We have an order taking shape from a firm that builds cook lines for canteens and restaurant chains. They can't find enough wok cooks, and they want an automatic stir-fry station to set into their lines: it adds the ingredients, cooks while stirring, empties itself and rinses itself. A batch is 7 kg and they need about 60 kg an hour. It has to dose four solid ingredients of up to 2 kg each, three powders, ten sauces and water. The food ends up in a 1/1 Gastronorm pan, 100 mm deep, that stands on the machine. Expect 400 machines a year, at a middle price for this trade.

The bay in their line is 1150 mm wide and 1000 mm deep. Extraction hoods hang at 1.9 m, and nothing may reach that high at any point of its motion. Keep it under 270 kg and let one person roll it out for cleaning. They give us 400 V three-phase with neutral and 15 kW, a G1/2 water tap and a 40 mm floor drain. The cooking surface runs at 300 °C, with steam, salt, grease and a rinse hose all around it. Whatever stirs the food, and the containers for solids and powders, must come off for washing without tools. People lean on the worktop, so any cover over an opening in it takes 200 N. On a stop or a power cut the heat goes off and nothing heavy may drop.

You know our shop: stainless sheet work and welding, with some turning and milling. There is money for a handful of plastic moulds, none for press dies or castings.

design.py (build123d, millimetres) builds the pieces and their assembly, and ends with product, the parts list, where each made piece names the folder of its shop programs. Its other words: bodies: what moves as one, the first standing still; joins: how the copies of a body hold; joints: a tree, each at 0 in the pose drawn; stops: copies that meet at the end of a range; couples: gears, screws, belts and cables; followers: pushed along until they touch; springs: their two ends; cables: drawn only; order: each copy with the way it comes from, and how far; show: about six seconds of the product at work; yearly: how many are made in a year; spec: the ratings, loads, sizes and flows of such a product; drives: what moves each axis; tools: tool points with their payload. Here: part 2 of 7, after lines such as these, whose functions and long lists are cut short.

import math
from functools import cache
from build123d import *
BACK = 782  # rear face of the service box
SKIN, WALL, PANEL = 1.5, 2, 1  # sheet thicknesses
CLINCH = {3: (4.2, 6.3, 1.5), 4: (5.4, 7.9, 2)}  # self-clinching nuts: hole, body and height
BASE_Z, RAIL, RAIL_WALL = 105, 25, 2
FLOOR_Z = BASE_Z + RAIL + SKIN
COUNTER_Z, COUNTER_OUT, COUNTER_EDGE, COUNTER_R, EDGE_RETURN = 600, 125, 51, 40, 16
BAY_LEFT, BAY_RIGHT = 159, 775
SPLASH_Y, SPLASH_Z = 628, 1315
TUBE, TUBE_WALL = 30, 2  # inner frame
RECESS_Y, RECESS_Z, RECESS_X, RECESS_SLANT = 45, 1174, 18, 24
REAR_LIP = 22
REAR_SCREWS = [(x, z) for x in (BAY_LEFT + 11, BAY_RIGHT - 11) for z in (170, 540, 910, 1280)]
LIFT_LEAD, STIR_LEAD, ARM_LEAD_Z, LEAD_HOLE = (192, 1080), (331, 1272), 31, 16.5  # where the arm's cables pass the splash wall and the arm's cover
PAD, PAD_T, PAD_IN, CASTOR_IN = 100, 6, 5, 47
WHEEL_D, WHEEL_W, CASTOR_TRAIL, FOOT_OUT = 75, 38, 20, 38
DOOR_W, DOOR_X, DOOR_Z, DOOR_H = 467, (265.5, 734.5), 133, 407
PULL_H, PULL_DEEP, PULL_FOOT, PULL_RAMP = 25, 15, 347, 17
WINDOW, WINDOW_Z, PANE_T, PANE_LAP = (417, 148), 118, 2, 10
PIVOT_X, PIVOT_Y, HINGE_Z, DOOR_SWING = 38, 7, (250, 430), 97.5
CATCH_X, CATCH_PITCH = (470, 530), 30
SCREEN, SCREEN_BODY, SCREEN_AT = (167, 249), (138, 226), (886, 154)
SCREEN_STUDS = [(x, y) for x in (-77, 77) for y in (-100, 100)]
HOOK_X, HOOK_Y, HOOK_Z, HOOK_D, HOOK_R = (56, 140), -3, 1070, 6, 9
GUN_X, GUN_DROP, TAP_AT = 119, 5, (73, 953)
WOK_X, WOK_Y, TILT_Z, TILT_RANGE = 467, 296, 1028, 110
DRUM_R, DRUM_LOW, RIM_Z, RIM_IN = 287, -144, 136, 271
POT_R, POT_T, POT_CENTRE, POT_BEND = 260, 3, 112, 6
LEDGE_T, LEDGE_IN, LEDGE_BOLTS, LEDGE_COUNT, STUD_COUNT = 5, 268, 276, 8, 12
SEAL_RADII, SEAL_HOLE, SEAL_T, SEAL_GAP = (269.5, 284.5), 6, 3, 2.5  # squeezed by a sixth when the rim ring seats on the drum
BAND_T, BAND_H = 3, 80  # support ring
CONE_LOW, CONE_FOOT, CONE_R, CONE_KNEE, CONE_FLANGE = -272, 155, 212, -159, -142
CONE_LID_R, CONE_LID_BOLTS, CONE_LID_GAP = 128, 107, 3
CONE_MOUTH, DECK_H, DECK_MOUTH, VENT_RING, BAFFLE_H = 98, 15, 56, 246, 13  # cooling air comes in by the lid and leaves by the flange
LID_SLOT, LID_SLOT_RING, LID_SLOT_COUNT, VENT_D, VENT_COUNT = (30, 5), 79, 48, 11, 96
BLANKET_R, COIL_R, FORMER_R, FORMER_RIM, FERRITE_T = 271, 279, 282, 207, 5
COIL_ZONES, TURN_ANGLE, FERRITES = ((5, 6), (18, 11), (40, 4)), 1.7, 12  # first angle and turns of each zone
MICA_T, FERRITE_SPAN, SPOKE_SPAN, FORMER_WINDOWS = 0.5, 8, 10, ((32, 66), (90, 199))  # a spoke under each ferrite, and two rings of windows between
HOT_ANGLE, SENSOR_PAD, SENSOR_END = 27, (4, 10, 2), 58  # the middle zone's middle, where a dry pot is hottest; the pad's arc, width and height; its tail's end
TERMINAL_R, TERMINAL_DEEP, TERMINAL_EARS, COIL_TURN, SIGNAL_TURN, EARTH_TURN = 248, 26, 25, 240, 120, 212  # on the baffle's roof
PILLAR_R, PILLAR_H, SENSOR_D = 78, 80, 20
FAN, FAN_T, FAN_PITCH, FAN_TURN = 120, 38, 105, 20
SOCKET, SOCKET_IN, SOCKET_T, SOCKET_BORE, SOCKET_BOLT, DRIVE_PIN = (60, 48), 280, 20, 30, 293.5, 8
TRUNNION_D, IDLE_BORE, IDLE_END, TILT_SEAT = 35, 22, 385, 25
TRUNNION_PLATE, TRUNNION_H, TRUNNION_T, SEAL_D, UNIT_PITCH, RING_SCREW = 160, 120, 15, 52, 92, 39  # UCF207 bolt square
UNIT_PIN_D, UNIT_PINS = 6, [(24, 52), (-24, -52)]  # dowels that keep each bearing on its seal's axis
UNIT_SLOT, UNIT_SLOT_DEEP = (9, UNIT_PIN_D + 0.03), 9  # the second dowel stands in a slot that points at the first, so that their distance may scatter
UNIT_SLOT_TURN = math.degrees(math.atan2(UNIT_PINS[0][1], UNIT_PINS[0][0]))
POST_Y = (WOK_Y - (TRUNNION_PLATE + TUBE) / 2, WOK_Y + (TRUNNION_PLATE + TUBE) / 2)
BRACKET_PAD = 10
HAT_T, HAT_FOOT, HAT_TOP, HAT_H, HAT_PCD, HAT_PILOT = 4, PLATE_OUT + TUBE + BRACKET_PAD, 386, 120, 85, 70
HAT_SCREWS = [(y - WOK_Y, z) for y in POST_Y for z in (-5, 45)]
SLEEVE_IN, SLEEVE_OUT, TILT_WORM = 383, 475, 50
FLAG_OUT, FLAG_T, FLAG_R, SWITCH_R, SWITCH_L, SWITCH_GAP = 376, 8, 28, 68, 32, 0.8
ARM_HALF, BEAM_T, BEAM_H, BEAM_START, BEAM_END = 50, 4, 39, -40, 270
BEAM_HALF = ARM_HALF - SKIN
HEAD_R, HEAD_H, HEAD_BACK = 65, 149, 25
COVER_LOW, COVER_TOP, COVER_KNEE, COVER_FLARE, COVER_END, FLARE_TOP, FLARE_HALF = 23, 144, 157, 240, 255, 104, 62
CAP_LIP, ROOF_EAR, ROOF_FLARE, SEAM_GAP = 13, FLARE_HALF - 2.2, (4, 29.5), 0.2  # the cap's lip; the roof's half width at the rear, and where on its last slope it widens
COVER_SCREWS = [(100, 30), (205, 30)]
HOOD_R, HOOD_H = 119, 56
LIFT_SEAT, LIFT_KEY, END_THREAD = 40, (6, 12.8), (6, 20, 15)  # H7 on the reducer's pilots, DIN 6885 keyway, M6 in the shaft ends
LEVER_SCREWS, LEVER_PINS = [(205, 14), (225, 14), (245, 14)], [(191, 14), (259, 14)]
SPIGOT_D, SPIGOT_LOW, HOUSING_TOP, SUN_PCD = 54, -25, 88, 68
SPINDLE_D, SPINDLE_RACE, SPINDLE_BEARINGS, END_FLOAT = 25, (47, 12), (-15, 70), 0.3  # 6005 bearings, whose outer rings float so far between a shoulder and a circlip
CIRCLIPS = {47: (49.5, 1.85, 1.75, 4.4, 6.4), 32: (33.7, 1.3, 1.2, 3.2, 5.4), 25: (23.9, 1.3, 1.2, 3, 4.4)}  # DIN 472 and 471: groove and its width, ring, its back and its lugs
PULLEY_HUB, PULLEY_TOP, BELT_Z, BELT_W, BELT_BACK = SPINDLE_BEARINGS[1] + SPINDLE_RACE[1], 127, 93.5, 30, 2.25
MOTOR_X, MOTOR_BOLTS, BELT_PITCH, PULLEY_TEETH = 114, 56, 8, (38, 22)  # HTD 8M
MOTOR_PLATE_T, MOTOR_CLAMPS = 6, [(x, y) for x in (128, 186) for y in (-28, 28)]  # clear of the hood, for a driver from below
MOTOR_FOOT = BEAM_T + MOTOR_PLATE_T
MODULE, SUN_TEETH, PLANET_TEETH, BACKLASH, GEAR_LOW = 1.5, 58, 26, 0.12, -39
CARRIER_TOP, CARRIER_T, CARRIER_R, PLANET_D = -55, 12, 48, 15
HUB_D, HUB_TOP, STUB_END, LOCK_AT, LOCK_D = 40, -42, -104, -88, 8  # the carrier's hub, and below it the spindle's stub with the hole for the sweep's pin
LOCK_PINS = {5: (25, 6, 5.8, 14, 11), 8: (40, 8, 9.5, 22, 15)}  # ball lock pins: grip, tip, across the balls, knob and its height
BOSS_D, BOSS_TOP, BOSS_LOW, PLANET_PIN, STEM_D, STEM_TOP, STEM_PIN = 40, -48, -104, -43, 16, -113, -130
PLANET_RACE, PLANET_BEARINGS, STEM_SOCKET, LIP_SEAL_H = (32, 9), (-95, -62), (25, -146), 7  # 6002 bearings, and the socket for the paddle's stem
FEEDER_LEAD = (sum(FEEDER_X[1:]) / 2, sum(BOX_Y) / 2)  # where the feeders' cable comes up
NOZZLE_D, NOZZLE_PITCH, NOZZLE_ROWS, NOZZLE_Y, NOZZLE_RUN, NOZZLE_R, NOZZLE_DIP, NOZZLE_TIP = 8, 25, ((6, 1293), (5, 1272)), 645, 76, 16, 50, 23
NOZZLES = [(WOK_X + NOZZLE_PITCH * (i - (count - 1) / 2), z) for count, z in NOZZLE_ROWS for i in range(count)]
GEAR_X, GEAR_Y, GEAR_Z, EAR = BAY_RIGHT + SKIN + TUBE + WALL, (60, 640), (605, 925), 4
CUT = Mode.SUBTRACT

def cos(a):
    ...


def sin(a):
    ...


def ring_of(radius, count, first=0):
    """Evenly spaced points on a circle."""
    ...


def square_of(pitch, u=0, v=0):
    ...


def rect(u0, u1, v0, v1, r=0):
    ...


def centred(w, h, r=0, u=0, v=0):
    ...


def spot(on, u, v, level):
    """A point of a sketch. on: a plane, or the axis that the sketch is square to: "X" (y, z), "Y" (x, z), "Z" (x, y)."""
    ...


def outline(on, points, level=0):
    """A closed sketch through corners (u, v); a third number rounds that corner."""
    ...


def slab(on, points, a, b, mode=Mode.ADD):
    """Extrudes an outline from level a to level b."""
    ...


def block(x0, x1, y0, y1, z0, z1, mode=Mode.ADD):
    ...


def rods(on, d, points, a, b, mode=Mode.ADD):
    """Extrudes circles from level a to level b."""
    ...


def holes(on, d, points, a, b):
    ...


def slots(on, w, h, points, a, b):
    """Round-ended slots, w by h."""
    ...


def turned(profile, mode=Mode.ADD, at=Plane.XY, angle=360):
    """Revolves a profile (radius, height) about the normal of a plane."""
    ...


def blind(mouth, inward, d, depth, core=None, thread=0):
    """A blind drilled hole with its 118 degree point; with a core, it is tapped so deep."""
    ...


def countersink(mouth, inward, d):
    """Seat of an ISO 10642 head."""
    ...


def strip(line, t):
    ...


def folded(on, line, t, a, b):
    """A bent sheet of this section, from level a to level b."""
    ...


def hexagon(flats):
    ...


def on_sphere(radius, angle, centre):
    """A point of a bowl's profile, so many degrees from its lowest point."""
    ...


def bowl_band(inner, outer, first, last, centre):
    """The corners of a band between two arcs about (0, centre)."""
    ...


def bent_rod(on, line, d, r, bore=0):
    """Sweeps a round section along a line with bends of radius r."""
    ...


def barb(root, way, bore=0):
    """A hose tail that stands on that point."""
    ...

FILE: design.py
@cache
def make_splash_wall():
    with BuildPart() as p:
        folded("X", [(BACK - SKIN, SPLASH_Z), (SPLASH_Y, SPLASH_Z), (SPLASH_Y, COUNTER_Z)], SKIN, BAY_LEFT, BAY_RIGHT)
        for x in (BAY_LEFT, BAY_RIGHT - REAR_LIP):
            block(x, x + REAR_LIP, BACK - 3 * SKIN - 0.5, BACK, SPLASH_Z - SKIN, SPLASH_Z, CUT)
        holes("Y", NOZZLE_D + 2, NOZZLES, SPLASH_Y, SPLASH_Y + SKIN)
        holes("Y", LEAD_HOLE, [LIFT_LEAD, STIR_LEAD], SPLASH_Y, SPLASH_Y + SKIN)
        holes("Z", LEAD_HOLE, [FEEDER_LEAD], SPLASH_Z - SKIN, SPLASH_Z)
    return p.part


@cache
def make_rear_cover():
    with BuildPart() as p:
        slab("Y", rect(BAY_LEFT - SKIN, BAY_RIGHT + SKIN, FLOOR_Z, SPLASH_Z, 2), BACK - SKIN, BACK - SKIN + PANEL)
        holes("Y", 4.5, REAR_SCREWS, BACK - SKIN, BACK)
        slots("Y", 120, 6, [(WOK_X + x, 220 + 14 * i) for x in (-150, 0, 150) for i in range(6)], BACK - SKIN, BACK)
    return p.part


# ---------------------------------------------------------------- doors
@cache
def make_door():
    with BuildPart() as p:
        folded("X", [(PULL_DEEP, DOOR_H), (PULL_DEEP, PULL_FOOT + PULL_RAMP), (0, PULL_FOOT), (0, 0), (PULL_DEEP, 0)], PANEL, -DOOR_W / 2, DOOR_W / 2)
        slab("Y", centred(*WINDOW, 2, 0, WINDOW_Z), 0, PANEL, CUT)
    return p.part


@cache
def make_door_pull():
    with BuildPart() as p:
        slab("X", centred(PULL_DEEP, PULL_H, 1.5), -DOOR_W / 2, DOOR_W / 2)
        slab("X", centred(PULL_DEEP - 2, PULL_H - 2, 0.5), -DOOR_W / 2, DOOR_W / 2, CUT)
    return p.part


PANE = centred(WINDOW[0] + 2 * PANE_LAP, WINDOW[1] + 2 * PANE_LAP, 4)


@cache
def make_window():
    with BuildPart() as p:
        slab("Y", PANE, 0, PANE_T)
    return p.part


@cache
def make_hinge_arm():  # x toward the door's middle
    reach = WALL - PIVOT_X
    with BuildPart() as p:
        slab("Z", [(reach, 3), (reach + 4, 3), (reach + 4, 15), (-2, 15), (-2, 0), (3, 0), (3, 20, 3), (reach, 20)], -20, 20)
        rods("Z", 9, [(0, 0)], -20, 20)
        block(-12, 12, -12, 12, -8.1, 8.1, CUT)
        rods("Z", 4, [(0, 0)], -20, 20)
    return p.part


@cache
def make_hinge_leaf():
    with BuildPart() as p:
        block(0, 8, PANEL - PIVOT_Y, 0, -8, 8)
        rods("Z", 9, [(0, 0)], -8, 8)
        holes("Z", 4.1, [(0, 0)], -8, 8)
    return p.part


@cache
def make_door_catch():
    with BuildPart() as p:
        block(-10, 10, 0, 16, -14, 0)
        block(-20, 20, 2, 14, -4, 0)
        holes("Z", 3.4, [(s * CATCH_PITCH / 2, 8) for s in (-1, 1)], -4, 0)
    return p.part


@cache
def make_strike_plate():
    with BuildPart() as p:
        block(-12, 12, PULL_DEEP + PANEL - 18, 0, -16, -3)
    return p.part


# ---------------------------------------------------------------- castors
@cache
def make_castor_fork():
    top, axle = BASE_Z - PAD_T, WHEEL_D / 2
    with BuildPart() as p:
        turned([(0, top + 20), (6, top + 20), (6, top), (29, top), (31, top - 4), (31, top - 11), (0, top - 11)])
        slab("Z", [(-26, -22), (-9, -FOOT_OUT - 9, 6), (9, -FOOT_OUT - 9, 6), (26, -22), (26, 34, 8), (-26, 34, 8)], top - 16, top - 11)
        for x in (-26, 22):
            slab("X", [(-22, top - 14), (34, top - 14), (CASTOR_TRAIL + 14, axle - 14, 11), (CASTOR_TRAIL - 12, axle - 14, 11), (-22, top - 36, 10)], x, x + 4)
        rods("X", 10, [(CASTOR_TRAIL, axle)], -38, 30)
        for x in (-34, 26):
            slab("X", [(CASTOR_TRAIL + u, axle + v) for u, v in hexagon(15)], x, x + 7)
        slab("Z", [(u, v - FOOT_OUT) for u, v in hexagon(17)], 48, top - 2)
        holes("Z", 12, [(0, -FOOT_OUT)], 48, 70)
    return p.part


@cache
def make_castor_wheel():
    with BuildPart() as p:
        turned([(5.1, -21.8), (12, -21.8), (12, -13), (26, -13), (28, -WHEEL_W / 2), (WHEEL_D / 2, -WHEEL_W / 2, 6), (WHEEL_D / 2, WHEEL_W / 2, 6), (28, WHEEL_W / 2), (26, 13), (12, 13), (12, 21.8), (5.1, 21.8)])
    return p.part


@cache
def make_castor_foot():
    with BuildPart() as p:
        turned([(0, 0), (24, 0, 1), (24, 14, 2), (6, 15), (6, 68), (0, 68)])
        slab("Z", hexagon(17), 14, 22)
    return p.part


# ---------------------------------------------------------------- console parts and rinse gun
@cache
def make_touch_screen():
    with BuildPart() as p:
        slab("Z", centred(*SCREEN, 10), 0, 3)
        slab("Z", centred(*SCREEN_BODY, 3), -36, 0)
        slab("Z", centred(132, 212), 2.8, 3, CUT)
        rods("Z", 4, SCREEN_STUDS, -8, 0)
    return p.part


def button_barrel(under=0):
    rods("Z", 22, [(0, 0)], -14 - under, 0)


@cache
def make_stop_button():
    with BuildPart() as p:
        turned([(0, 0), (15, 0), (15, 14), (11, 14), (11, 20), (20, 22), (20, 31, 3), (0, 33)])
        button_barrel(2)
    return p.part


@cache
def make_stop_guard():
    with BuildPart() as p:
        turned([(11.2, 0), (27, 0), (29, 34), (26, 34), (24, 2), (11.2, 2)])
        slab("Y", [(-24, 40), (-15, 12, 8), (15, 12, 8), (24, 40)], -40, 40, CUT)
        holes("X", 6, [(0, 24)], -40, 40)
    return p.part


@cache
def make_selector():
    with BuildPart() as p:
        turned([(0, 0), (14, 0), (14, 6), (12, 10), (0, 10)])
        slab("X", [(-13, 8), (15, 8), (14, 24, 3), (-10, 20, 3)], -4, 4)
        button_barrel()
    return p.part


@cache
def make_push_button():
    with BuildPart() as p:
        turned([(0, 0), (19.5, 0), (19.5, 2), (17, 4), (13.5, 4), (13.5, 2), (12.5, 2), (12.5, 5, 1), (0, 5)])
        button_barrel()
    return p.part


@cache
def make_signal_lamp():
    with BuildPart() as p:
        turned([(0, 0), (12.5, 0), (12.5, 1), (10.5, 2), (0, 2.5)])
        button_barrel()
    return p.part


@cache
def make_contact_block():  # screws onto the barrel as its nut
    with BuildPart() as p:
        rods("Z", 29, [(0, 0)], -16, 0)
        slab("Z", centred(30, 38, 3), -44, -16)
        holes("Z", 22, [(0, 0)], -16, 0)
    return p.part


@cache
def make_speaker():
    with BuildPart() as p:
        turned([(0, -7), (22, -1), (22, 0), (27, 0), (27, -3), (14, -12), (14, -22), (0, -22)])
    return p.part


HOOK_LINE = [(HOOK_X[0], RECESS_Y + 4), (HOOK_X[0], HOOK_Y), (HOOK_X[1], HOOK_Y), (HOOK_X[1], RECESS_Y + 4)]


@cache
def make_hook():
    with BuildPart() as p:
        bent_rod("Z", HOOK_LINE, HOOK_D, HOOK_R)
    return p.part


@cache
def make_gun_body():  # its origin is just under the hook's bar
    with BuildPart() as p:
        grip = [(-74, -22, 16, 16), (-64, -22, 12.5, 14), (-30, -21, 12, 15), (0, -19, 10.5, 13), (22, -17, 11, 15), (42, -13, 11, 14)]
        loft([outline("Z", centred(2 * a, 2 * b, 0.9 * a, 0, y), z) for z, y, a, b in grip], ruled=True)
        turned([(0, -16), (9, -16, 3), (12, -6), (12, 30), (15, 33), (15, 54, 3), (0, 54)], at=Plane((0, -14, 36), z_dir=(0, cos(18), sin(18))))
        holes("X", 24, [(4 - 0.5 * k, -18 - 17 * k) for k in range(3)], -16, 16)  # finger hollows
    return p.part


@cache
def make_gun_clip():  # springs over the hook's bar
    with BuildPart() as p:
        slab("X", [(-9, -6), (5.5, -6, 2), (5.5, 6, 4), (-9, 6)], -8, 8)
        holes("X", HOOK_D, [(0, 0)], -8, 8)
        slab("X", [(-2.7, 0), (-2.7, -3), (-3.5, -6), (3.5, -6), (2.7, -3), (2.7, 0)], -8, 8, CUT)
        add(make_gun_body().moved(Pos(0, 0, -GUN_DROP)), mode=CUT)
    return p.part


@cache
def make_gun_lever():
    with BuildPart() as p:
        slab("X", [(-31, 46, 3), (-38, 44, 4), (-45, 8, 30), (-68, -22, 25), (-72, -54, 5), (-54, -54, 5), (-40, -14, 30), (-32, 10)], -10, 10)
        rods("Y", 11, [(0, 30)], -47, -38)
        holes("X", 1.6, [(-69 - 3 * k / 8, -30 - 3 * k) for k in range(7)], -10, 10)  # grip ribs
        slab("X", [(-34, 18), (-34, 30), (-28, 30), (-28, 18)], -5, 5)
        add(make_gun_body(), mode=CUT)
    return p.part


@cache
def make_gun_ferrule():
    with BuildPart() as p:
        turned([(0, 0), (15, 0), (15, -16), (17, -17), (17, -20), (0, -20)])
        holes("Z", 3, ring_of(15.5, 6, 10), -7, 0)  # crimps
    return p.part


@cache
def make_hose_nut():
    with BuildPart() as p:
        slab("Z", ring_of(14, 12), -15, 0)
    return p.part


@cache
def make_gun_tap():  # its origin is on the wall
    with BuildPart() as p:
        bent_rod("X", [(0, 0), (-28, 0), (-28, -28)], 16, 14)
        rods("Y", 28, [(0, 0)], -3, 0)
        rods("Y", 16, [(0, 0)], 0, 16)
        barb((0, 16, 0), (0, 1, 0))
        slab("Z", [(u, v - 28) for u, v in hexagon(24)], -62, -26)
        rods("X", 10, [(-28, -52)], 0, 15)
    return p.part


@cache
def make_tap_handle():
    with BuildPart() as p:
        slab("X", rect(-35, -21, -61, -30, 3), 15, 25)
    return p.part


# ---------------------------------------------------------------- standard parts
@cache
def cap_screw(d, length):
    """ISO 4762."""
    head = {3: 5.5, 4: 7, 5: 8.5, 6: 10, 8: 13}[d]
    with BuildPart() as p:
        turned([(0, -length), (0.38 * d, -length), (d / 2, 0.12 * d - length), (d / 2, 0), (head / 2, 0), (head / 2, 0.9 * d), (head / 2 - 0.1 * d, d), (0, d)])
        slab("Z", hexagon(0.78 * d), 0.45 * d, d, CUT)
    return p.part


@cache
def button_screw(d, length):
    """ISO 7380."""
    head, high = {3: 5.7, 4: 7.6, 5: 9.5, 6: 10.5}[d], 0.55 * d
    with BuildPart() as p:
        turned([(0, -length), (0.38 * d, -length), (d / 2, 0.12 * d - length), (d / 2, 0), (head / 2, 0), (head / 2, 0.15 * high), (0.41 * head, 0.6 * high), (0.22 * head, high), (0, high)])
        slab("Z", hexagon(0.62 * d), 0.35 * high, high, CUT)
    return p.part


@cache
def flush_screw(d, length):
    """ISO 10642."""
    with BuildPart() as p:
        turned([(0, -length), (0.4 * d, -length), (d / 2, 0.1 * d - length), (d / 2, -0.62 * d), (1.12 * d, 0), (0, 0)])
        slab("Z", hexagon(0.62 * d), -0.4 * d, 0, CUT)
    return p.part


@cache
def hex_bolt(d, length, flats, high):
    """ISO 4017."""
    with BuildPart() as p:
        slab("Z", hexagon(flats), 0, high)
        rods("Z", d, [(0, 0)], -length, 0)
    return p.part


@cache
def grub_screw(d, length):
    """ISO 4026."""
    with BuildPart() as p:
        turned([(0, -length), (0.38 * d, -length), (d / 2, 0.12 * d - length), (d / 2, 0), (0, 0)])
        slab("Z", hexagon(d / 2), -0.45 * d, 0, CUT)
    return p.part


@cache
def nut(d, flats, high):
    with BuildPart() as p:
        slab("Z", hexagon(flats), 0, high)
        holes("Z", d, [(0, 0)], 0, high)
    return p.part


@cache
def clinch_nut(d):
    shank, body, high = CLINCH[d]
    with BuildPart() as p:
        turned([(d / 2, -0.9), (shank / 2, -0.9), (shank / 2, 0), (body / 2, 0), (body / 2, high), (d / 2, high)])
    return p.part


@cache
def bush(bore, outside, z0, z1):
    """A washer, shim, insert, standoff or pin."""
    with BuildPart() as p:
        turned(rect(bore / 2, outside / 2, z0, z1))
    return p.part


def spring_pin(d, length):
    """ISO 8748, as it sits in its hole."""
    return bush(d / 2, d + 0.08, 0, length)


@cache
def outer_ring(bore, outside, width):
    """The outer ring of a sealed ball bearing, with its balls and seals."""
    inner, race = (bore + 0.32 * (outside - bore)) / 2 + 0.05, (outside - 0.25 * (outside - bore)) / 2
    with BuildPart() as p:
        turned([(inner, 0.3), (race, 0.3), (race, 0), (outside / 2, 0, 0.4), (outside / 2, width, 0.4), (race, width), (race, width - 0.3), (inner, width - 0.3)])
    return p.part


@cache
def inner_ring(bore, outside, width):
    rim = (bore + 0.32 * (outside - bore)) / 2
    with BuildPart() as p:
        turned([(bore / 2, 0, 0.4), (rim, 0), (rim, width), (bore / 2, width, 0.4)])
    return p.part


@cache
def lip_seal(bore, outside):
    r, case, high = bore / 2, min(2, (outside - bore) / 8), LIP_SEAL_H
    with BuildPart() as p:
        turned([(outside / 2, 0), (outside / 2, high), (outside / 2 - case, high), (outside / 2 - case, 2), (r + 1.5 * case, 2), (r + 1.25 * case, high - 1), (r, high - 1), (r, 4.5), (r + case / 2, 0)])
    return p.part


@cache
def circlip(d):
    """DIN 471 on a shaft or DIN 472 in a bore, as it sits in its groove; its gap is on +x."""
    groove, _, t, back, lug = CIRCLIPS[d]
    way = 1 if groove < d else -1
    with BuildPart() as p:
        turned(rect(*sorted((groove / 2, groove / 2 + way * 0.8 * back)), 0, t))
        turned(rect(*sorted((groove / 2, groove / 2 + way * lug)), 0, t), at=Plane.XY.rotated((0, 0, -26)), angle=52)
        block(0, d, -d / 12, d / 12, 0, t, CUT)
        holes("Z", 2, [((groove + way * lug) / 2 * cos(a), (groove + way * lug) / 2 * sin(a)) for a in (-18, 18)], 0, t)
    return p.part


@cache
def e_clip(groove, outside, t):
    """DIN 6799."""
    with BuildPart() as p:
        turned(rect(groove / 2, outside / 2, 0, t))
        slab("Z", [(0, -0.43 * groove), (0.3 * groove, -0.43 * groove), (outside / 2, -0.6 * groove), (outside / 2, 0.6 * groove), (0.3 * groove, 0.43 * groove), (0, 0.43 * groove)], 0, t, CUT)
    return p.part


@cache
def lock_pin(d):
    """A ball lock pin: its button lets the two balls sink in."""
    grip, tip, over, knob, high = LOCK_PINS[d]
    r, ball, top = d / 2 - 0.03, 0.19 * d, 2.5 + high
    with BuildPart() as p:
        turned([(0, -grip - tip), (0.7 * r, -grip - tip), (r, 0.3 * r - grip - tip), (r, 0), (0.75 * d, 0), (0.75 * d, 2.5), (knob / 2, 2.5, 1), (knob / 2, top, 1.5), (r, top), (r, top + 3, 0.6), (0, top + 3)])
        with Locations([(0, way * (over / 2 - ball), -grip - ball) for way in (-1, 1)]):
            Sphere(ball)
    return p.part


@cache
def key(width, high, length):
    """DIN 6885 B; it stands on x = 0 and runs along z."""
    with BuildPart() as p:
        block(0, high, -width / 2, width / 2, 0, length)
    return p.part


def shaft_keyway(d, width, deep, z0, z1):
    """An end-milled DIN 6885 keyway on +x."""
    slots("X", width, z1 - z0, [(0, (z0 + z1) / 2)], d / 2 - deep, d / 2)

def end_thread(level, way):
    """The tapped hole in a shaft's end."""
    d, drilled, deep = END_THREAD
    blind((0, 0, level), (0, 0, way), d, drilled, d - 1, deep)


def hub_keyway(width, reach, z0, z1):
    block(0, reach, -width / 2, width / 2, z0, z1, CUT)


# ---------------------------------------------------------------- wok
def rolled_ring(outside, t, z0, z1):
    """A rolled hoop with its seam at the rear and a window for each socket."""
    turned(rect(outside - t, outside, z0, z1))
    block(-0.1, 0.1, 0, DRUM_R + 1, z0, z1, CUT)
    half = (SOCKET[0] / 2 + 0.2) / (outside - t - 2) * (DRUM_R + 10)
    for way in (-1, 1):
        slab("Z", [(0, 0), (way * (DRUM_R + 10), -half), (way * (DRUM_R + 10), half)], -SOCKET[1] / 2 - 0.1, SOCKET[1] / 2 + 0.1, CUT)


@cache
def make_drum():
    with BuildPart() as p:
        rolled_ring(DRUM_R, SKIN, DRUM_LOW, RIM_Z - POT_T)
    return p.part


@cache
def make_support_ring():
    with BuildPart() as p:
        rolled_ring(DRUM_R - SKIN - 0.1, BAND_T, -BAND_H / 2, BAND_H / 2)
    return p.part


LEDGE_HOLES = ring_of(LEDGE_BOLTS, LEDGE_COUNT, 180 / LEDGE_COUNT)
POT_STUDS = ring_of(LEDGE_BOLTS, STUD_COUNT, 180 / STUD_COUNT)
SEAL_Z = RIM_Z - POT_T - SEAL_GAP


@cache
def make_ledge():  # carries the cone; a nut driver passes its notches to the pot's studs
    with BuildPart() as p:
        turned(rect(LEDGE_IN, DRUM_R - SKIN - 0.1, 0, LEDGE_T))
        holes("Z", 5, LEDGE_HOLES, 0, LEDGE_T)
        for x, y in POT_STUDS:
            slots(Plane((x, y, 0), (x, y, 0), (0, 0, 1)), 33, 13, [(-10, 0)], 0, LEDGE_T)
    return p.part


@cache
def make_pot_ledge():
    with BuildPart() as p:
        turned(rect(LEDGE_IN, DRUM_R - SKIN - 0.1, 0, LEDGE_T))
        holes("Z", SEAL_HOLE, POT_STUDS, 0, LEDGE_T)
    return p.part


def socket(d, start):
    """z along the shaft, x up; the cross hole runs up from that level."""
    with BuildPart() as p:
        slab("Z", centred(SOCKET[1], SOCKET[0], 2), 0, SOCKET_T)
        holes("Z", SOCKET_BORE, [(0, 0)], 0, SOCKET_T)
        holes("X", d, [(0, SOCKET_BOLT - SOCKET_IN)], start, SOCKET[1])
    return p.part


@cache
def make_socket():  # tapped for the screw that locks the idle shaft
    return socket(6, 0)


@cache
def make_drive_socket():  # reamed for the pin that carries the tilting torque without play
    return socket(DRIVE_PIN, -SOCKET[1])


POT_LINE = [(RIM_IN, RIM_Z), (POT_R, RIM_Z, POT_BEND), (POT_R, POT_CENTRE - POT_R, POT_R), (0, POT_CENTRE - POT_R)]


@cache
def make_pot():
    with BuildPart() as p:
        turned(strip(POT_LINE, POT_T))
    return p.part


@cache
def make_rim_seal():
    with BuildPart() as p:
        turned(rect(*SEAL_RADII, SEAL_Z, SEAL_Z + SEAL_T))
        holes("Z", SEAL_HOLE, POT_STUDS, SEAL_Z, SEAL_Z + SEAL_T)
    return p.part


@cache
def make_rim_ring():  # butt-welded flush to the pot, so that the pouring lip has no step or joint
    with BuildPart() as p:
        turned(rect(RIM_IN, DRUM_R, RIM_Z - POT_T, RIM_Z))
    return p.part


CONE_LINE = [(CONE_MOUTH, CONE_LOW), (CONE_FOOT, CONE_LOW, 4), (CONE_R, CONE_KNEE, 4), (CONE_R, CONE_FLANGE, 4), (DRUM_R - SKIN - 0.5, CONE_FLANGE)]
WOK_FAN_HOLES = ring_of(FAN_PITCH / math.sqrt(2), 4, 45 + FAN_TURN)
PILLARS = ring_of(PILLAR_R, 4)
LID_SCREWS = ring_of(CONE_LID_BOLTS, 6, 30)
CONE_HOLES = [(4.5, CONE_LOW, LID_SCREWS), (5.5, CONE_FLANGE, LEDGE_HOLES), (VENT_D, CONE_FLANGE, ring_of(VENT_RING, VENT_COUNT))]
DECK_LOW, DECK_TOP, BAFFLE_LOW, CONE_LID_LOW = CONE_LOW + SKIN, CONE_LOW + SKIN + DECK_H, CONE_FLANGE + SKIN, CONE_LOW - CONE_LID_GAP - SKIN
DECK_LINE = [(DECK_MOUTH, DECK_TOP - SKIN), (CONE_MOUTH - 8, DECK_TOP - SKIN, 3), (CONE_MOUTH, DECK_LOW, 3), (CONE_LID_BOLTS + 13, DECK_LOW)]
DECK_HOLES = [(6.6, DECK_TOP - SKIN, PILLARS), (4.5, DECK_TOP - SKIN, WOK_FAN_HOLES), (CLINCH[4][0], DECK_LOW, LID_SCREWS)]
BAFFLE_LINE = [(CONE_R + 6, BAFFLE_LOW), (VENT_RING - 18, BAFFLE_LOW, 2), (VENT_RING - 14, BAFFLE_LOW + BAFFLE_H, 2), (VENT_RING + 16, BAFFLE_LOW + BAFFLE_H)]
BAFFLE_TOP = BAFFLE_LOW + BAFFLE_H + PANEL
COIL_TERMINAL, SIGNAL_SOCKET, WOK_EARTH = (Rot(0, 0, turn) * Pos(TERMINAL_R, 0, BAFFLE_TOP) for turn in (COIL_TURN, SIGNAL_TURN, EARTH_TURN))  # x outward
TERMINAL_STUDS = [(0, way * TERMINAL_EARS) for way in (-1, 1)]


@cache
def make_cone():
    with BuildPart() as p:
        turned(strip(CONE_LINE, SKIN))
        for d, level, points in CONE_HOLES:
            holes("Z", d, points, level, level + SKIN)
    return p.part


@cache
def make_cone_lid():  # its slots lie under the fan deck, clear of the fan's mouth, so that spray strikes the deck and runs out again
    with BuildPart() as p:
        rods("Z", 2 * CONE_LID_R, [(0, 0)], CONE_LID_LOW, CONE_LID_LOW + SKIN)
        holes("Z", 4.5, LID_SCREWS, CONE_LID_LOW, CONE_LID_LOW + SKIN)
        for x, y in ring_of(LID_SLOT_RING, LID_SLOT_COUNT):
            slots(Plane((x, y, 0), (x, y, 0), (0, 0, 1)), *LID_SLOT, [(0, 0)], CONE_LID_LOW, CONE_LID_LOW + SKIN)
    return p.part


@cache
def make_fan_deck():  # sets the fan's mouth back from the gap round the lid, by which water drains out again
    with BuildPart() as p:
        turned(strip(DECK_LINE, SKIN))
        for d, level, points in DECK_HOLES:
            holes("Z", d, points, level, level + SKIN)
    return p.part


@cache
def make_vent_baffle():  # roofs the air outlets and walls them off from the coil
    with BuildPart() as p:
        turned(strip(BAFFLE_LINE, PANEL))
    return p.part


FORMER_FOOT = DECK_TOP + PILLAR_H
MICA_R = BLANKET_R + 0.2 - MICA_T
FORMER_TOP = POT_CENTRE - math.sqrt(COIL_R ** 2 - FORMER_RIM ** 2)


def moulded_former(melt=0):  # a spoked bowl, so that the fan's air washes the windings themselves
    seam, half = Plane.XY.rotated((0, 0, 45)), (360 / FERRITES - SPOKE_SPAN) / 2
    with BuildPart() as p:
        for x, y in PILLARS:
            turned([(0, 0), (6.3, 0), (6.7, 26), (0, 26)], at=Plane((x, y, FORMER_FOOT)))
        turned(bowl_band(POT_R, COIL_R + 1, 10, 35, POT_CENTRE), CUT, seam)
        turned(bowl_band(COIL_R, FORMER_R, 1, 55, POT_CENTRE), at=seam)
        block(-DRUM_R, DRUM_R, -DRUM_R, DRUM_R, FORMER_TOP, 0, CUT)
        rods("Z", SENSOR_D - 4, [(0, 0)], POT_CENTRE - FORMER_R, POT_CENTRE - COIL_R + 0.1)
        for inner, outer in FORMER_WINDOWS:
            low, top = POT_CENTRE - math.sqrt(FORMER_R ** 2 - inner ** 2) - 1, POT_CENTRE - math.sqrt(COIL_R ** 2 - outer ** 2) + 1
            window = [(r * cos(half), way * r * sin(half), 4) for r, way in ((inner, -1), (outer, -1), (outer, 1), (inner, 1))]
            extrude([outline(Plane.XY.rotated((0, 0, 360 * i / FERRITES)), window, low) for i in range(FERRITES)], top - low, dir=(0, 0, 1), taper=1, mode=CUT)
        for x, y in PILLARS:  # drafted seats, which the heat-set inserts melt wider by so much a side
            turned([(0, 0), (3.55 - melt, 0), (3.4 - melt, 16), (0, 16)], CUT, Plane((x, y, FORMER_FOOT)))
    return p.part


@cache
def make_coil_former():
    with BuildPart() as p:
        add(moulded_former())
        holes("Z", SENSOR_D, [(0, 0)], FORMER_FOOT - 5, 0)
    return p.part


@cache
def winding(zone):  # one zone of the litz coil
    first, turns = COIL_ZONES[zone]
    at = lambda r, k: spot("Y", *on_sphere(r, first + k * TURN_ANGLE, POT_CENTRE), 0)
    waist = (BLANKET_R + COIL_R) / 2
    edges = [Edge.make_three_point_arc(at(waist, k), at(BLANKET_R + 0.2, k + 0.5), at(waist, k + 1)) for k in range(turns)]
    edges += [Edge.make_line(at(waist, k), at(COIL_R, k)) for k in (0, turns)] + [Edge.make_three_point_arc(at(COIL_R, 0), at(COIL_R, turns / 2), at(COIL_R, turns))]
    with BuildPart() as p:
        revolve(Face(Wire(edges)), Axis.Z)
    return p.part


@cache
def make_ferrite():
    with BuildPart() as p:
        turned(bowl_band(FORMER_R, FORMER_R + FERRITE_T, 12, 45, POT_CENTRE), angle=FERRITE_SPAN)
    return p.part


@cache
def make_blanket():
    with BuildPart() as p:
        turned(bowl_band(POT_R + POT_T, MICA_R, 3, 54, POT_CENTRE))
    return p.part


@cache
def make_mica_liner():  # an unbroken wall between the windings and the pot with its sensors
    with BuildPart() as p:
        turned(bowl_band(MICA_R, MICA_R + MICA_T, 3, 54, POT_CENTRE))
    return p.part


@cache
def make_pot_sensor():
    tip, seat = POT_CENTRE - POT_R - POT_T, POT_CENTRE - FORMER_R
    with BuildPart() as p:
        turned([(0, tip), (7, tip), (7, tip - 12), (SENSOR_D / 2 - 0.05, tip - 12), (SENSOR_D / 2 - 0.05, seat), (14, seat), (14, seat - 3), (8, seat - 3), (8, seat - 20), (0, seat - 20)])
    return p.part


@cache
def make_wall_sensor():  # the blanket presses its pad on the pot, and its tail runs out beyond the coil
    (arc, wide, high), r = SENSOR_PAD, POT_R + POT_T
    with BuildPart() as p:
        for first, last, across, thick in ((HOT_ANGLE - arc / 2, HOT_ANGLE + arc / 2, wide, high), (HOT_ANGLE, SENSOR_END - 1, 1.5, 1.5), (SENSOR_END - 3, SENSOR_END, 4, 4)):
            slab("Y", bowl_band(r, r + thick, first, last, POT_CENTRE), -across / 2, across / 2)
    return p.part


def terminal_foot():
    slab("Z", centred(12, 2 * TERMINAL_EARS + 12, 3), 0, EAR)
    holes("Z", 5.5, TERMINAL_STUDS, 0, EAR)


@cache
def make_coil_terminal():  # the coil's ends come in from the axis, the generator's leads from above
    with BuildPart() as p:
        slab("Z", centred(TERMINAL_DEEP, 36, 2), 0, 30)
        terminal_foot()
        block(-TERMINAL_DEEP / 2, -2, -2, 2, 22, 30, CUT)
        holes("Z", 7, [(-7, way * 9) for way in (-1, 1)], 26, 30)
    return p.part


@cache
def make_signal_socket():
    with BuildPart() as p:
        slab("Z", centred(TERMINAL_DEEP, 36, 2), 0, 22)
        terminal_foot()
        slab("Z", [(-9, -14), (9, -14), (9, 14), (-5, 14), (-9, 10)], 12, 22, CUT)
    return p.part


@cache
def make_signal_plug():  # one corner is its key
    with BuildPart() as p:
        slab("Z", [(-9, -14), (9, -14), (9, 14), (-5, 14), (-9, 10)], 12, 22)
        slab("Z", centred(22, 32, 3), 22, 34)
    return p.part


@cache
def make_pillar():
    with BuildPart() as p:
        slab("Z", hexagon(10), 0, PILLAR_H)
        rods("Z", 6, [(0, 0)], PILLAR_H, PILLAR_H + 8)
        holes("Z", 6, [(0, 0)], 0, 14)
    return p.part


@cache
def make_fan():
    with BuildPart() as p:
        slab("Z", centred(FAN, FAN, 6), 0, FAN_T)
        holes("Z", FAN - 5, [(0, 0)], 0, FAN_T)
        rods("Z", 48, [(0, 0)], 2, FAN_T)
        block(-FAN / 2, FAN / 2, -2, 2, FAN_T - 3, FAN_T)
        block(-2, 2, -FAN / 2, FAN / 2, FAN_T - 3, FAN_T)
        for k in range(7):
            slab(Plane((0, 0, 17), z_dir=(cos(360 * k / 7), sin(360 * k / 7), 0), x_dir=(0, 0, 1)), [(-12, -13), (-11, -14), (12, 13), (11, 14)], 19, 53)
        holes("Z", 4.5, square_of(FAN_PITCH), 0, FAN_T)
    return p.part


# ---------------------------------------------------------------- tilt axis
SHOULDER, TRUNNION_R = SOCKET_IN + SOCKET_T, TRUNNION_D / 2 - 0.01  # h7 in the bearings
DRIVE_SHAFT = [(0, SOCKET_IN), (13.98, SOCKET_IN), (14.98, SOCKET_IN + 1), (14.98, SHOULDER), (16.5, SHOULDER), (TRUNNION_R, SHOULDER + 2), (TRUNNION_R, SLEEVE_IN - 0.5),
               (17, SLEEVE_IN), (12.49, SLEEVE_IN), (12.49, SLEEVE_OUT - 2), (11.49, SLEEVE_OUT - 1), (0, SLEEVE_OUT - 1)]
IDLE_SHAFT = [(IDLE_BORE / 2, SOCKET_IN), *DRIVE_SHAFT[1:6], (TRUNNION_R, IDLE_END - 1), (16.5, IDLE_END), (IDLE_BORE / 2, IDLE_END)]
TILT_KEYWAY = (TILT_SEAT, 8, 4, 396, 460)


@cache
def make_drive_shaft():
    with BuildPart() as p:
        turned(DRIVE_SHAFT)
        shaft_keyway(*TILT_KEYWAY)
        holes("X", DRIVE_PIN, [(0, SOCKET_BOLT)], -TRUNNION_D, TRUNNION_D)
        end_thread(SLEEVE_OUT - 1, -1)
    return p.part


@cache
def make_idle_shaft():
    with BuildPart() as p:
        turned(IDLE_SHAFT)
    return p.part


@cache
def make_lead_bush():  # rounds a mouth of the hollow shaft for the leads
    r = IDLE_BORE / 2
    with BuildPart() as p:
        turned([(r - 1, -12), (r - 0.3, -12), (r + 0.03, -11), (r + 0.03, 0), (r + 3, 0), (r + 3, 3, 0.8), (r - 1, 3, 3)])
    return p.part


@cache
def make_trunnion_plate():
    with BuildPart() as p:
        slab("Z", centred(TRUNNION_H, TRUNNION_PLATE, 2), 0, TRUNNION_T)
        holes("Z", SEAL_D, [(0, 0)], 0, TRUNNION_T)
        holes("Z", 12, square_of(UNIT_PITCH), 0, TRUNNION_T)
        holes("Z", UNIT_PIN_D, UNIT_PINS[:1], 0, TRUNNION_T)
        with BuildSketch(Plane.XY.offset(TRUNNION_T)), Locations(UNIT_PINS[1]):
            SlotOverall(*UNIT_SLOT, rotation=UNIT_SLOT_TURN)
        extrude(amount=-UNIT_SLOT_DEEP, mode=CUT)
    return p.part


@cache
def make_bracket_pad():
    low, high = (z for _, z in HAT_SCREWS[:2])
    with BuildPart() as p:
        slab("Z", rect(low - 13, high + 13, -12, 12, 2), -BRACKET_PAD, 0)
        holes("Z", 6, [(low, 0), (high, 0)], -BRACKET_PAD, 0)
    return p.part


@cache
def make_flange_bearing():  # UCF207: housing and outer ring
    with BuildPart() as p:
        slab("Z", centred(117, 117, 12.5), 0, 16)
        turned([(0, 16), (44.5, 16), (41.4, 34), (0, 34)])
        turned([(0, 0), (49, 0), (49, 5.6), (31, 5.6), (31, 10), (23.1, 10), (23.1, 28), (31, 28), (31, 34), (0, 34)], CUT)
        holes("Z", 14, square_of(UNIT_PITCH), 0, 16)
        holes("Z", UNIT_PIN_D, UNIT_PINS, 0, 16)
        rods("X", 6, [(0, 25)], 40, 52)
    return p.part


@cache
def make_flange_bearing_ring():
    with BuildPart() as p:
        turned(rect(TRUNNION_D / 2, 23, 1.5, 44.4))
        holes("X", 8, [(0, RING_SCREW)], 0, 24)
    return p.part


@cache
def make_torque_bracket():
    foot, web = (TRUNNION_PLATE + TUBE) / 2 + 15, TRUNNION_PLATE / 2 - 4
    with BuildPart() as p:
        folded("X", [(-foot, HAT_FOOT), (-web + HAT_T, HAT_FOOT), (-web + HAT_T, HAT_TOP - HAT_T), (web - HAT_T, HAT_TOP - HAT_T), (web - HAT_T, HAT_FOOT), (foot, HAT_FOOT)], HAT_T, -HAT_H / 2, HAT_H / 2)
        holes("Z", HAT_PILOT + 0.4, [(0, 0)], HAT_TOP - HAT_T, HAT_TOP)
        holes("Z", 6.6, ring_of(HAT_PCD / 2, 4, 45), HAT_TOP - HAT_T, HAT_TOP)
        holes("Z", 10, [(z, y) for y, z in HAT_SCREWS], HAT_FOOT, HAT_FOOT + HAT_T)  # wide, so that the reducer settles on the shaft before it is bolted
    return p.part


TILT_MIDDLE = (SLEEVE_IN + SLEEVE_OUT) / 2


@cache
def make_tilt_reducer():  # size 50 worm case; its input points to the rear, along -y
    with BuildPart() as p:
        slab("Z", [(60, -60, 14), (60, 60, 14), (-84, 60, 6), (-84, -60, 6)], HAT_TOP + 6, SLEEVE_OUT - 9)
        rods("Z", 100, [(0, 0)], HAT_TOP, SLEEVE_OUT - 3)
        rods("Z", HAT_PILOT, [(0, 0)], HAT_TOP - 2.5, HAT_TOP)
        rods("Y", 56, [(-TILT_WORM, TILT_MIDDLE)], -80, -60)
        for x in (-76, -68, -60):
            block(x - 2, x + 2, -52, 52, SLEEVE_OUT - 13, SLEEVE_OUT - 9, CUT)
        holes("Z", 40.1, [(0, 0)], SLEEVE_IN, SLEEVE_OUT)
        holes("Z", 6, ring_of(HAT_PCD / 2, 4, 45), HAT_TOP, HAT_TOP + 12)
    return p.part


@cache
def hollow_output(bore, outside, z0, z1, key_width, key_reach):
    with BuildPart() as p:
        turned([(bore / 2, z0), (outside / 2 - 1, z0), (outside / 2, z0 + 1), (outside / 2, z1 - 1), (outside / 2 - 1, z1), (bore / 2, z1)])
        hub_keyway(key_width, key_reach, z0, z1)
    return p.part


@cache
def make_planetary_stage():
    with BuildPart() as p:
        slab("Z", centred(60, 60, 6), 0, 10)
        rods("Z", 58, [(0, 0)], 10, 47)
        slab("Z", centred(60, 60, 6), 47, 65)
    return p.part


@cache
def make_servo_motor():  # stator, then brake and encoder
    with BuildPart() as p:
        slab("Z", centred(60, 60, 10), 65, 140)
        slab("Z", centred(58, 58, 12), 140, 175)
        rods("Z", 54, [(0, 0)], 175, 195)
        block(26, 46, -8, 8, 160, 180)
    return p.part


@cache
def make_tilt_flag():
    with BuildPart() as p:
        rods("Z", 2 * FLAG_R, [(0, 0)], 0, FLAG_T)
        slab("Z", rect(-8, 8, 0, SWITCH_R + 8, 3), 0, FLAG_T)
        holes("Z", TRUNNION_D + 0.3, [(0, 0)], 0, FLAG_T)
        holes("X", 4, [(0, FLAG_T / 2)], 0, 30)
    return p.part


@cache
def make_switch_bracket():
    post, (low, high) = POST_Y[1] - WOK_Y, [z for _, z in HAT_SCREWS[:2]]
    with BuildPart() as p:
        slab("Z", [(low - 10, SWITCH_R - 10, 3), (12, SWITCH_R - 10, 3), (12, post - 12, 3), (high + 10, post - 12, 3), (high + 10, post + 12, 3), (low - 10, post + 12, 3)], 0, HAT_T)
        holes("Z", 8.2, [(0, SWITCH_R)], 0, HAT_T)
        holes("Z", 6.6, [(low, post), (high, post)], 0, HAT_T)
    return p.part


# ---------------------------------------------------------------- arm
SUN_HOLES = ring_of(SUN_PCD / 2, 4, 45)
MOTOR_HOLES = square_of(MOTOR_BOLTS, MOTOR_X)


def head_outline(inset, r):
    return [(HEAD_BACK - inset, inset - HEAD_R, r), (HEAD_BACK - inset, HEAD_R - inset, r), (inset - HEAD_R, HEAD_R - inset, HEAD_R - inset), (inset - HEAD_R, inset - HEAD_R, HEAD_R - inset)]


@cache
def make_arm_beam():  # its flanges run on past the spindle and take the belt's pull
    with BuildPart() as p:
        folded("X", [(-BEAM_HALF, BEAM_H), (-BEAM_HALF, 0), (BEAM_HALF, 0), (BEAM_HALF, BEAM_H)], BEAM_T, BEAM_START, BEAM_END)
        holes("Z", SPIGOT_D + 0.3, [(0, 0)], 0, BEAM_T)
        holes("Z", 5.5, SUN_HOLES, 0, BEAM_T)
        slots("Z", 11.5, 5.5, MOTOR_CLAMPS, 0, BEAM_T)  # the motor's plate slides to tighten the belt
        holes("Y", 4, COVER_SCREWS, -ARM_HALF, ARM_HALF)
        holes("Y", 6.6, LEVER_SCREWS, -ARM_HALF, ARM_HALF)
        holes("Y", 6, LEVER_PINS, -ARM_HALF, ARM_HALF)
    return p.part


@cache
def make_motor_plate():
    with BuildPart() as p:
        slab("Z", rect(MOTOR_X - 38, MOTOR_CLAMPS[-1][0] + 9, -38, 38, 4), BEAM_T, MOTOR_FOOT)
        holes("Z", 5, MOTOR_CLAMPS, BEAM_T, MOTOR_FOOT)
        holes("Z", 5.5, MOTOR_HOLES, BEAM_T, MOTOR_FOOT)
        for x, y in MOTOR_HOLES:
            countersink((x, y, BEAM_T), (0, 0, 1), 5)
    return p.part


@cache
def make_head_shell():
    with BuildPart() as p:
        folded("Z", [(HEAD_BACK, BEAM_HALF), (HEAD_BACK, HEAD_R), (-HEAD_R, HEAD_R, HEAD_R - SKIN), (-HEAD_R, -HEAD_R, HEAD_R - SKIN), (HEAD_BACK, -HEAD_R), (HEAD_BACK, -BEAM_HALF)], SKIN, 0, HEAD_H - SKIN)
    return p.part


@cache
def make_head_cap():  # its lip shuts the step down to the roof against spray
    half, root = BEAM_HALF - SEAM_GAP, HEAD_BACK - 3 * SKIN
    with BuildPart() as p:
        slab("Z", head_outline(0, 3), HEAD_H - SKIN, HEAD_H)
        block(root, HEAD_BACK, -half, half, HEAD_H - SKIN, HEAD_H, CUT)
        slots("Z", 5 * SKIN, SKIN, [(HEAD_BACK, way * (half + SKIN / 2)) for way in (-1, 1)], HEAD_H - SKIN, HEAD_H)  # bend reliefs, which the seam fills
        folded("Y", [(HEAD_BACK, HEAD_H - CAP_LIP), (HEAD_BACK, HEAD_H), (root, HEAD_H)], SKIN, -half, half)
    return p.part


@cache
def make_arm_roof():  # widens with the sides' flare, so that both seams are welded shut down to the beam
    rear, tongue, eave, (start, end) = COVER_END + 2, BEAM_HALF - BEAM_T - 0.5, FLARE_TOP - 26, ROOF_FLARE
    slope = Plane((COVER_FLARE, 0, FLARE_TOP), (rear - COVER_FLARE, 0, eave - FLARE_TOP), (FLARE_TOP - eave, 0, rear - COVER_FLARE))
    foot, root = [(rear, BEAM_H + 4), (rear, eave)], spot(slope, start, 0, 0)
    half = [(tongue, 2 * BEAM_T, 3), (tongue, BEAM_H + 1), (ROOF_EAR, BEAM_H + 1, 2), (ROOF_EAR, BEAM_H + 4)]
    with BuildPart() as p:
        folded("Y", [*foot, (root.X, root.Z)], SKIN, -ROOF_EAR, ROOF_EAR)
        for way in (-1, 1):
            slab(slope, [(start, way * BEAM_HALF), (end, way * ROOF_EAR), (start, way * ROOF_EAR)], -SKIN, 0, CUT)
        folded("Y", [*foot, (COVER_FLARE, FLARE_TOP), (COVER_KNEE, COVER_TOP), (HEAD_BACK, COVER_TOP)], SKIN, -BEAM_HALF, BEAM_HALF)
        slab("X", half + [(-y, *rest) for y, *rest in half[::-1]], rear - SKIN, rear)  # shuts the beam's end
        holes("X", LEAD_HOLE, [(0, ARM_LEAD_Z)], rear - SKIN, rear)
    return p.part


def arm_side(way):
    """A side of the arm's cover, which flares out at the rear."""
    run, out = COVER_END - COVER_FLARE, FLARE_HALF - ARM_HALF
    wing = Plane((COVER_FLARE, way * ARM_HALF, 0), (run, way * out, 0), (out, -way * run, 0))
    with BuildPart() as p:
        slab("Y", [(HEAD_BACK, COVER_LOW), (COVER_FLARE - 2, COVER_LOW), (COVER_FLARE - 2, FLARE_TOP), (COVER_KNEE, COVER_TOP), (HEAD_BACK, COVER_TOP)], way * BEAM_HALF, way * ARM_HALF)
        folded("Z", [(COVER_END, way * FLARE_HALF), (COVER_FLARE, way * ARM_HALF), (COVER_FLARE - 2, way * ARM_HALF)][::way], SKIN, COVER_LOW, FLARE_TOP)
        slab(wing, [(2, way * FLARE_TOP), (20, way * FLARE_TOP), (20, way * (FLARE_TOP - 26))], -3, 3, CUT)
        holes("Y", 4.5, COVER_SCREWS, -ARM_HALF, ARM_HALF)
    return p.part


@cache
def make_arm_front():
    return arm_side(1)


@cache
def make_arm_back():
    return arm_side(-1)


HOOD_LINE = [(HOOD_R, -HOOD_H), (HEAD_R, 0, 3), (SPIGOT_D / 2 + 0.2, 0)]


@cache
def make_hood():
    with BuildPart() as p:
        turned(strip(HOOD_LINE, SKIN))
        holes("Z", 5.5, SUN_HOLES, -SKIN, 0)
    return p.part


# ---------------------------------------------------------------- stirrer drive
# Only the inner rings are pressed, each on the bench by its own face; shaft and bearings then slide into their housing from above.
SPINDLE_SEAT, PLANET_SEAT = 47.01 / 2, 32.03 / 2  # H7; the planet's is bored G7, and the boss's own press fit closes it to H7
SPINDLE_JOURNAL, PLANET_JOURNAL, GEAR_JOURNAL, STUB_R = 25.01 / 2, 15.01 / 2, 14.98 / 2, 24.98 / 2  # k5 in the bearings; gear and hubs slip on
SEAL_FIT, RELIEF = 0.01, 0.1  # by radius
CARRIER_LOW = CARRIER_TOP - CARRIER_T
SPINDLE_CLIP, PLANET_CLIP = PULLEY_HUB + END_FLOAT, PLANET_BEARINGS[1] + PLANET_RACE[1] + END_FLOAT
HOUSING = [(24, SPIGOT_LOW), (26.5, SPIGOT_LOW), (26.98, SPIGOT_LOW + 0.5), (26.98, BEAM_T), (40, BEAM_T), (40, BEAM_T + 8), (28, BEAM_T + 8), (28, HOUSING_TOP - 0.5), (27.5, HOUSING_TOP),
           (24, HOUSING_TOP), (SPINDLE_SEAT, HOUSING_TOP - 0.5), (SPINDLE_SEAT, SPINDLE_BEARINGS[0]), (20.5, SPINDLE_BEARINGS[0]), (20.5, SPIGOT_LOW + LIP_SEAL_H),
           (SPINDLE_RACE[0] / 2 - SEAL_FIT, SPIGOT_LOW + LIP_SEAL_H), (SPINDLE_RACE[0] / 2 - SEAL_FIT, SPIGOT_LOW + 0.5)]
SPINDLE = [(0, STUB_END), (STUB_R - 1, STUB_END), (STUB_R, STUB_END + 1), (STUB_R, HUB_TOP), (14.3, HUB_TOP), (15, HUB_TOP + 2), (15, SPINDLE_BEARINGS[0] - 0.5), (14.5, SPINDLE_BEARINGS[0]),
           (SPINDLE_JOURNAL, SPINDLE_BEARINGS[0]), (SPINDLE_JOURNAL, PULLEY_HUB - 1), (12, PULLEY_HUB - 0.5), (9.99, PULLEY_HUB - 0.5), (9.99, PULLEY_TOP - 1), (9.49, PULLEY_TOP - 0.5), (0, PULLEY_TOP - 0.5)]
SPINDLE_RELIEF, PLANET_RELIEF = ([(r, high), (r - RELIEF, high - 1), (r - RELIEF, low + wide + 1), (r, low + wide)]
                                 for r, (low, high), wide in ((SPINDLE_JOURNAL, SPINDLE_BEARINGS, SPINDLE_RACE[1]), (PLANET_JOURNAL, PLANET_BEARINGS, PLANET_RACE[1])))
PULLEY_KEYWAY, CARRIER_KEYWAY, CARRIER_KEY = (20, 6, 3.5, 85, 123), (SPINDLE_D, 8, 4, CARRIER_LOW + 2, HUB_TOP - 1), (8, 15.8)
SUN_TIP, PLANET_TIP = MODULE * (SUN_TEETH + 2) / 2, MODULE * (PLANET_TEETH + 2) / 2
SUN = [(22, GEAR_LOW), (SUN_TIP, GEAR_LOW), (SUN_TIP, SPIGOT_LOW), (40, SPIGOT_LOW), (40, -SKIN), (27.5, -SKIN), (27, -SKIN - 0.5), (27, SPIGOT_LOW - 0.5), (22, SPIGOT_LOW - 0.5)]
GEAR_HUB = PLANET_BEARINGS[1] + PLANET_RACE[1]

PLANET_BLANK = [(PLANET_D / 2, GEAR_HUB), (10, GEAR_HUB), (10, BOSS_TOP + 1), (13, BOSS_TOP + 1), (13, GEAR_LOW + 1), (PLANET_TIP, GEAR_LOW + 1), (PLANET_TIP, SPIGOT_LOW - 1), (PLANET_D / 2, SPIGOT_LOW - 1)]
BOSS_FIT, FLANGE_R = BOSS_D / 2 + 0.02, 23
PLANET_BOSS = [(16.5, BOSS_LOW), (19.3, BOSS_LOW), (19.8, BOSS_LOW + 0.5), (19.8, CARRIER_LOW - 2), (BOSS_FIT, CARRIER_LOW - 1), (BOSS_FIT, CARRIER_TOP), (FLANGE_R, CARRIER_TOP), (FLANGE_R, BOSS_TOP - 1),
               (FLANGE_R - 1, BOSS_TOP), (16.3, BOSS_TOP), (PLANET_SEAT, BOSS_TOP - 0.3), (PLANET_SEAT, PLANET_BEARINGS[0]), (14, PLANET_BEARINGS[0]), (14, BOSS_LOW + LIP_SEAL_H),
               (PLANET_RACE[0] / 2 - SEAL_FIT, BOSS_LOW + LIP_SEAL_H), (PLANET_RACE[0] / 2 - SEAL_FIT, BOSS_LOW + 0.5)]
PLANET_SHAFT = [(0, STEM_SOCKET[1]), (STEM_SOCKET[0] / 2 - 1, STEM_SOCKET[1]), (STEM_SOCKET[0] / 2, STEM_SOCKET[1] + 2), (STEM_SOCKET[0] / 2, PLANET_BEARINGS[0] - 1.5), (10, PLANET_BEARINGS[0] - 1.5),
                (10, PLANET_BEARINGS[0] - 0.5), (9.5, PLANET_BEARINGS[0]), (PLANET_JOURNAL, PLANET_BEARINGS[0]), (PLANET_JOURNAL, GEAR_HUB - 1),
                (GEAR_JOURNAL, GEAR_HUB), (GEAR_JOURNAL, SPIGOT_LOW - 1.5), (7, SPIGOT_LOW - 1), (0, SPIGOT_LOW - 1)]
CARRIER_HUB = [(SPINDLE_D / 2, CARRIER_LOW), (HUB_D / 2 - 0.5, CARRIER_LOW), (HUB_D / 2 - 0.01, CARRIER_LOW + 0.5), (HUB_D / 2 - 0.01, CARRIER_TOP), (FLANGE_R, CARRIER_TOP), (FLANGE_R, HUB_TOP - 1),
               (FLANGE_R - 1, HUB_TOP), (SPINDLE_D / 2 + 0.5, HUB_TOP), (SPINDLE_D / 2, HUB_TOP - 0.5)]


def clip_groove(d, level):
    """The section of a circlip's groove, from that level up."""
    groove, wide = CIRCLIPS[d][:2]
    return rect(*sorted((groove / 2, (groove + 3 * (d - groove)) / 2)), level, level + wide)


@cache
def make_spindle_housing():
    with BuildPart() as p:
        turned(HOUSING)
        turned(clip_groove(SPINDLE_RACE[0], SPINDLE_CLIP), CUT)
        holes("Z", 5, SUN_HOLES, BEAM_T, BEAM_T + 8)
    return p.part


@cache
def make_spindle():
    with BuildPart() as p:
        turned(SPINDLE)
        turned(SPINDLE_RELIEF, CUT)
        turned(clip_groove(SPINDLE_D, CARRIER_LOW - CIRCLIPS[SPINDLE_D][1]), CUT)
        shaft_keyway(*PULLEY_KEYWAY)
        shaft_keyway(*CARRIER_KEYWAY)
        holes("Y", LOCK_D, [(0, LOCK_AT)], -SPINDLE_D, SPINDLE_D)
        end_thread(PULLEY_TOP - 0.5, -1)
    return p.part


SPINDLE_SPAN, PLANET_SPAN = ((low + race[1], high) for (low, high), race in ((SPINDLE_BEARINGS, SPINDLE_RACE), (PLANET_BEARINGS, PLANET_RACE)))
SPACER, PLANET_SPACER = rect(12.6, 15.5, *SPINDLE_SPAN), rect(7.6, 9.5, *PLANET_SPAN)
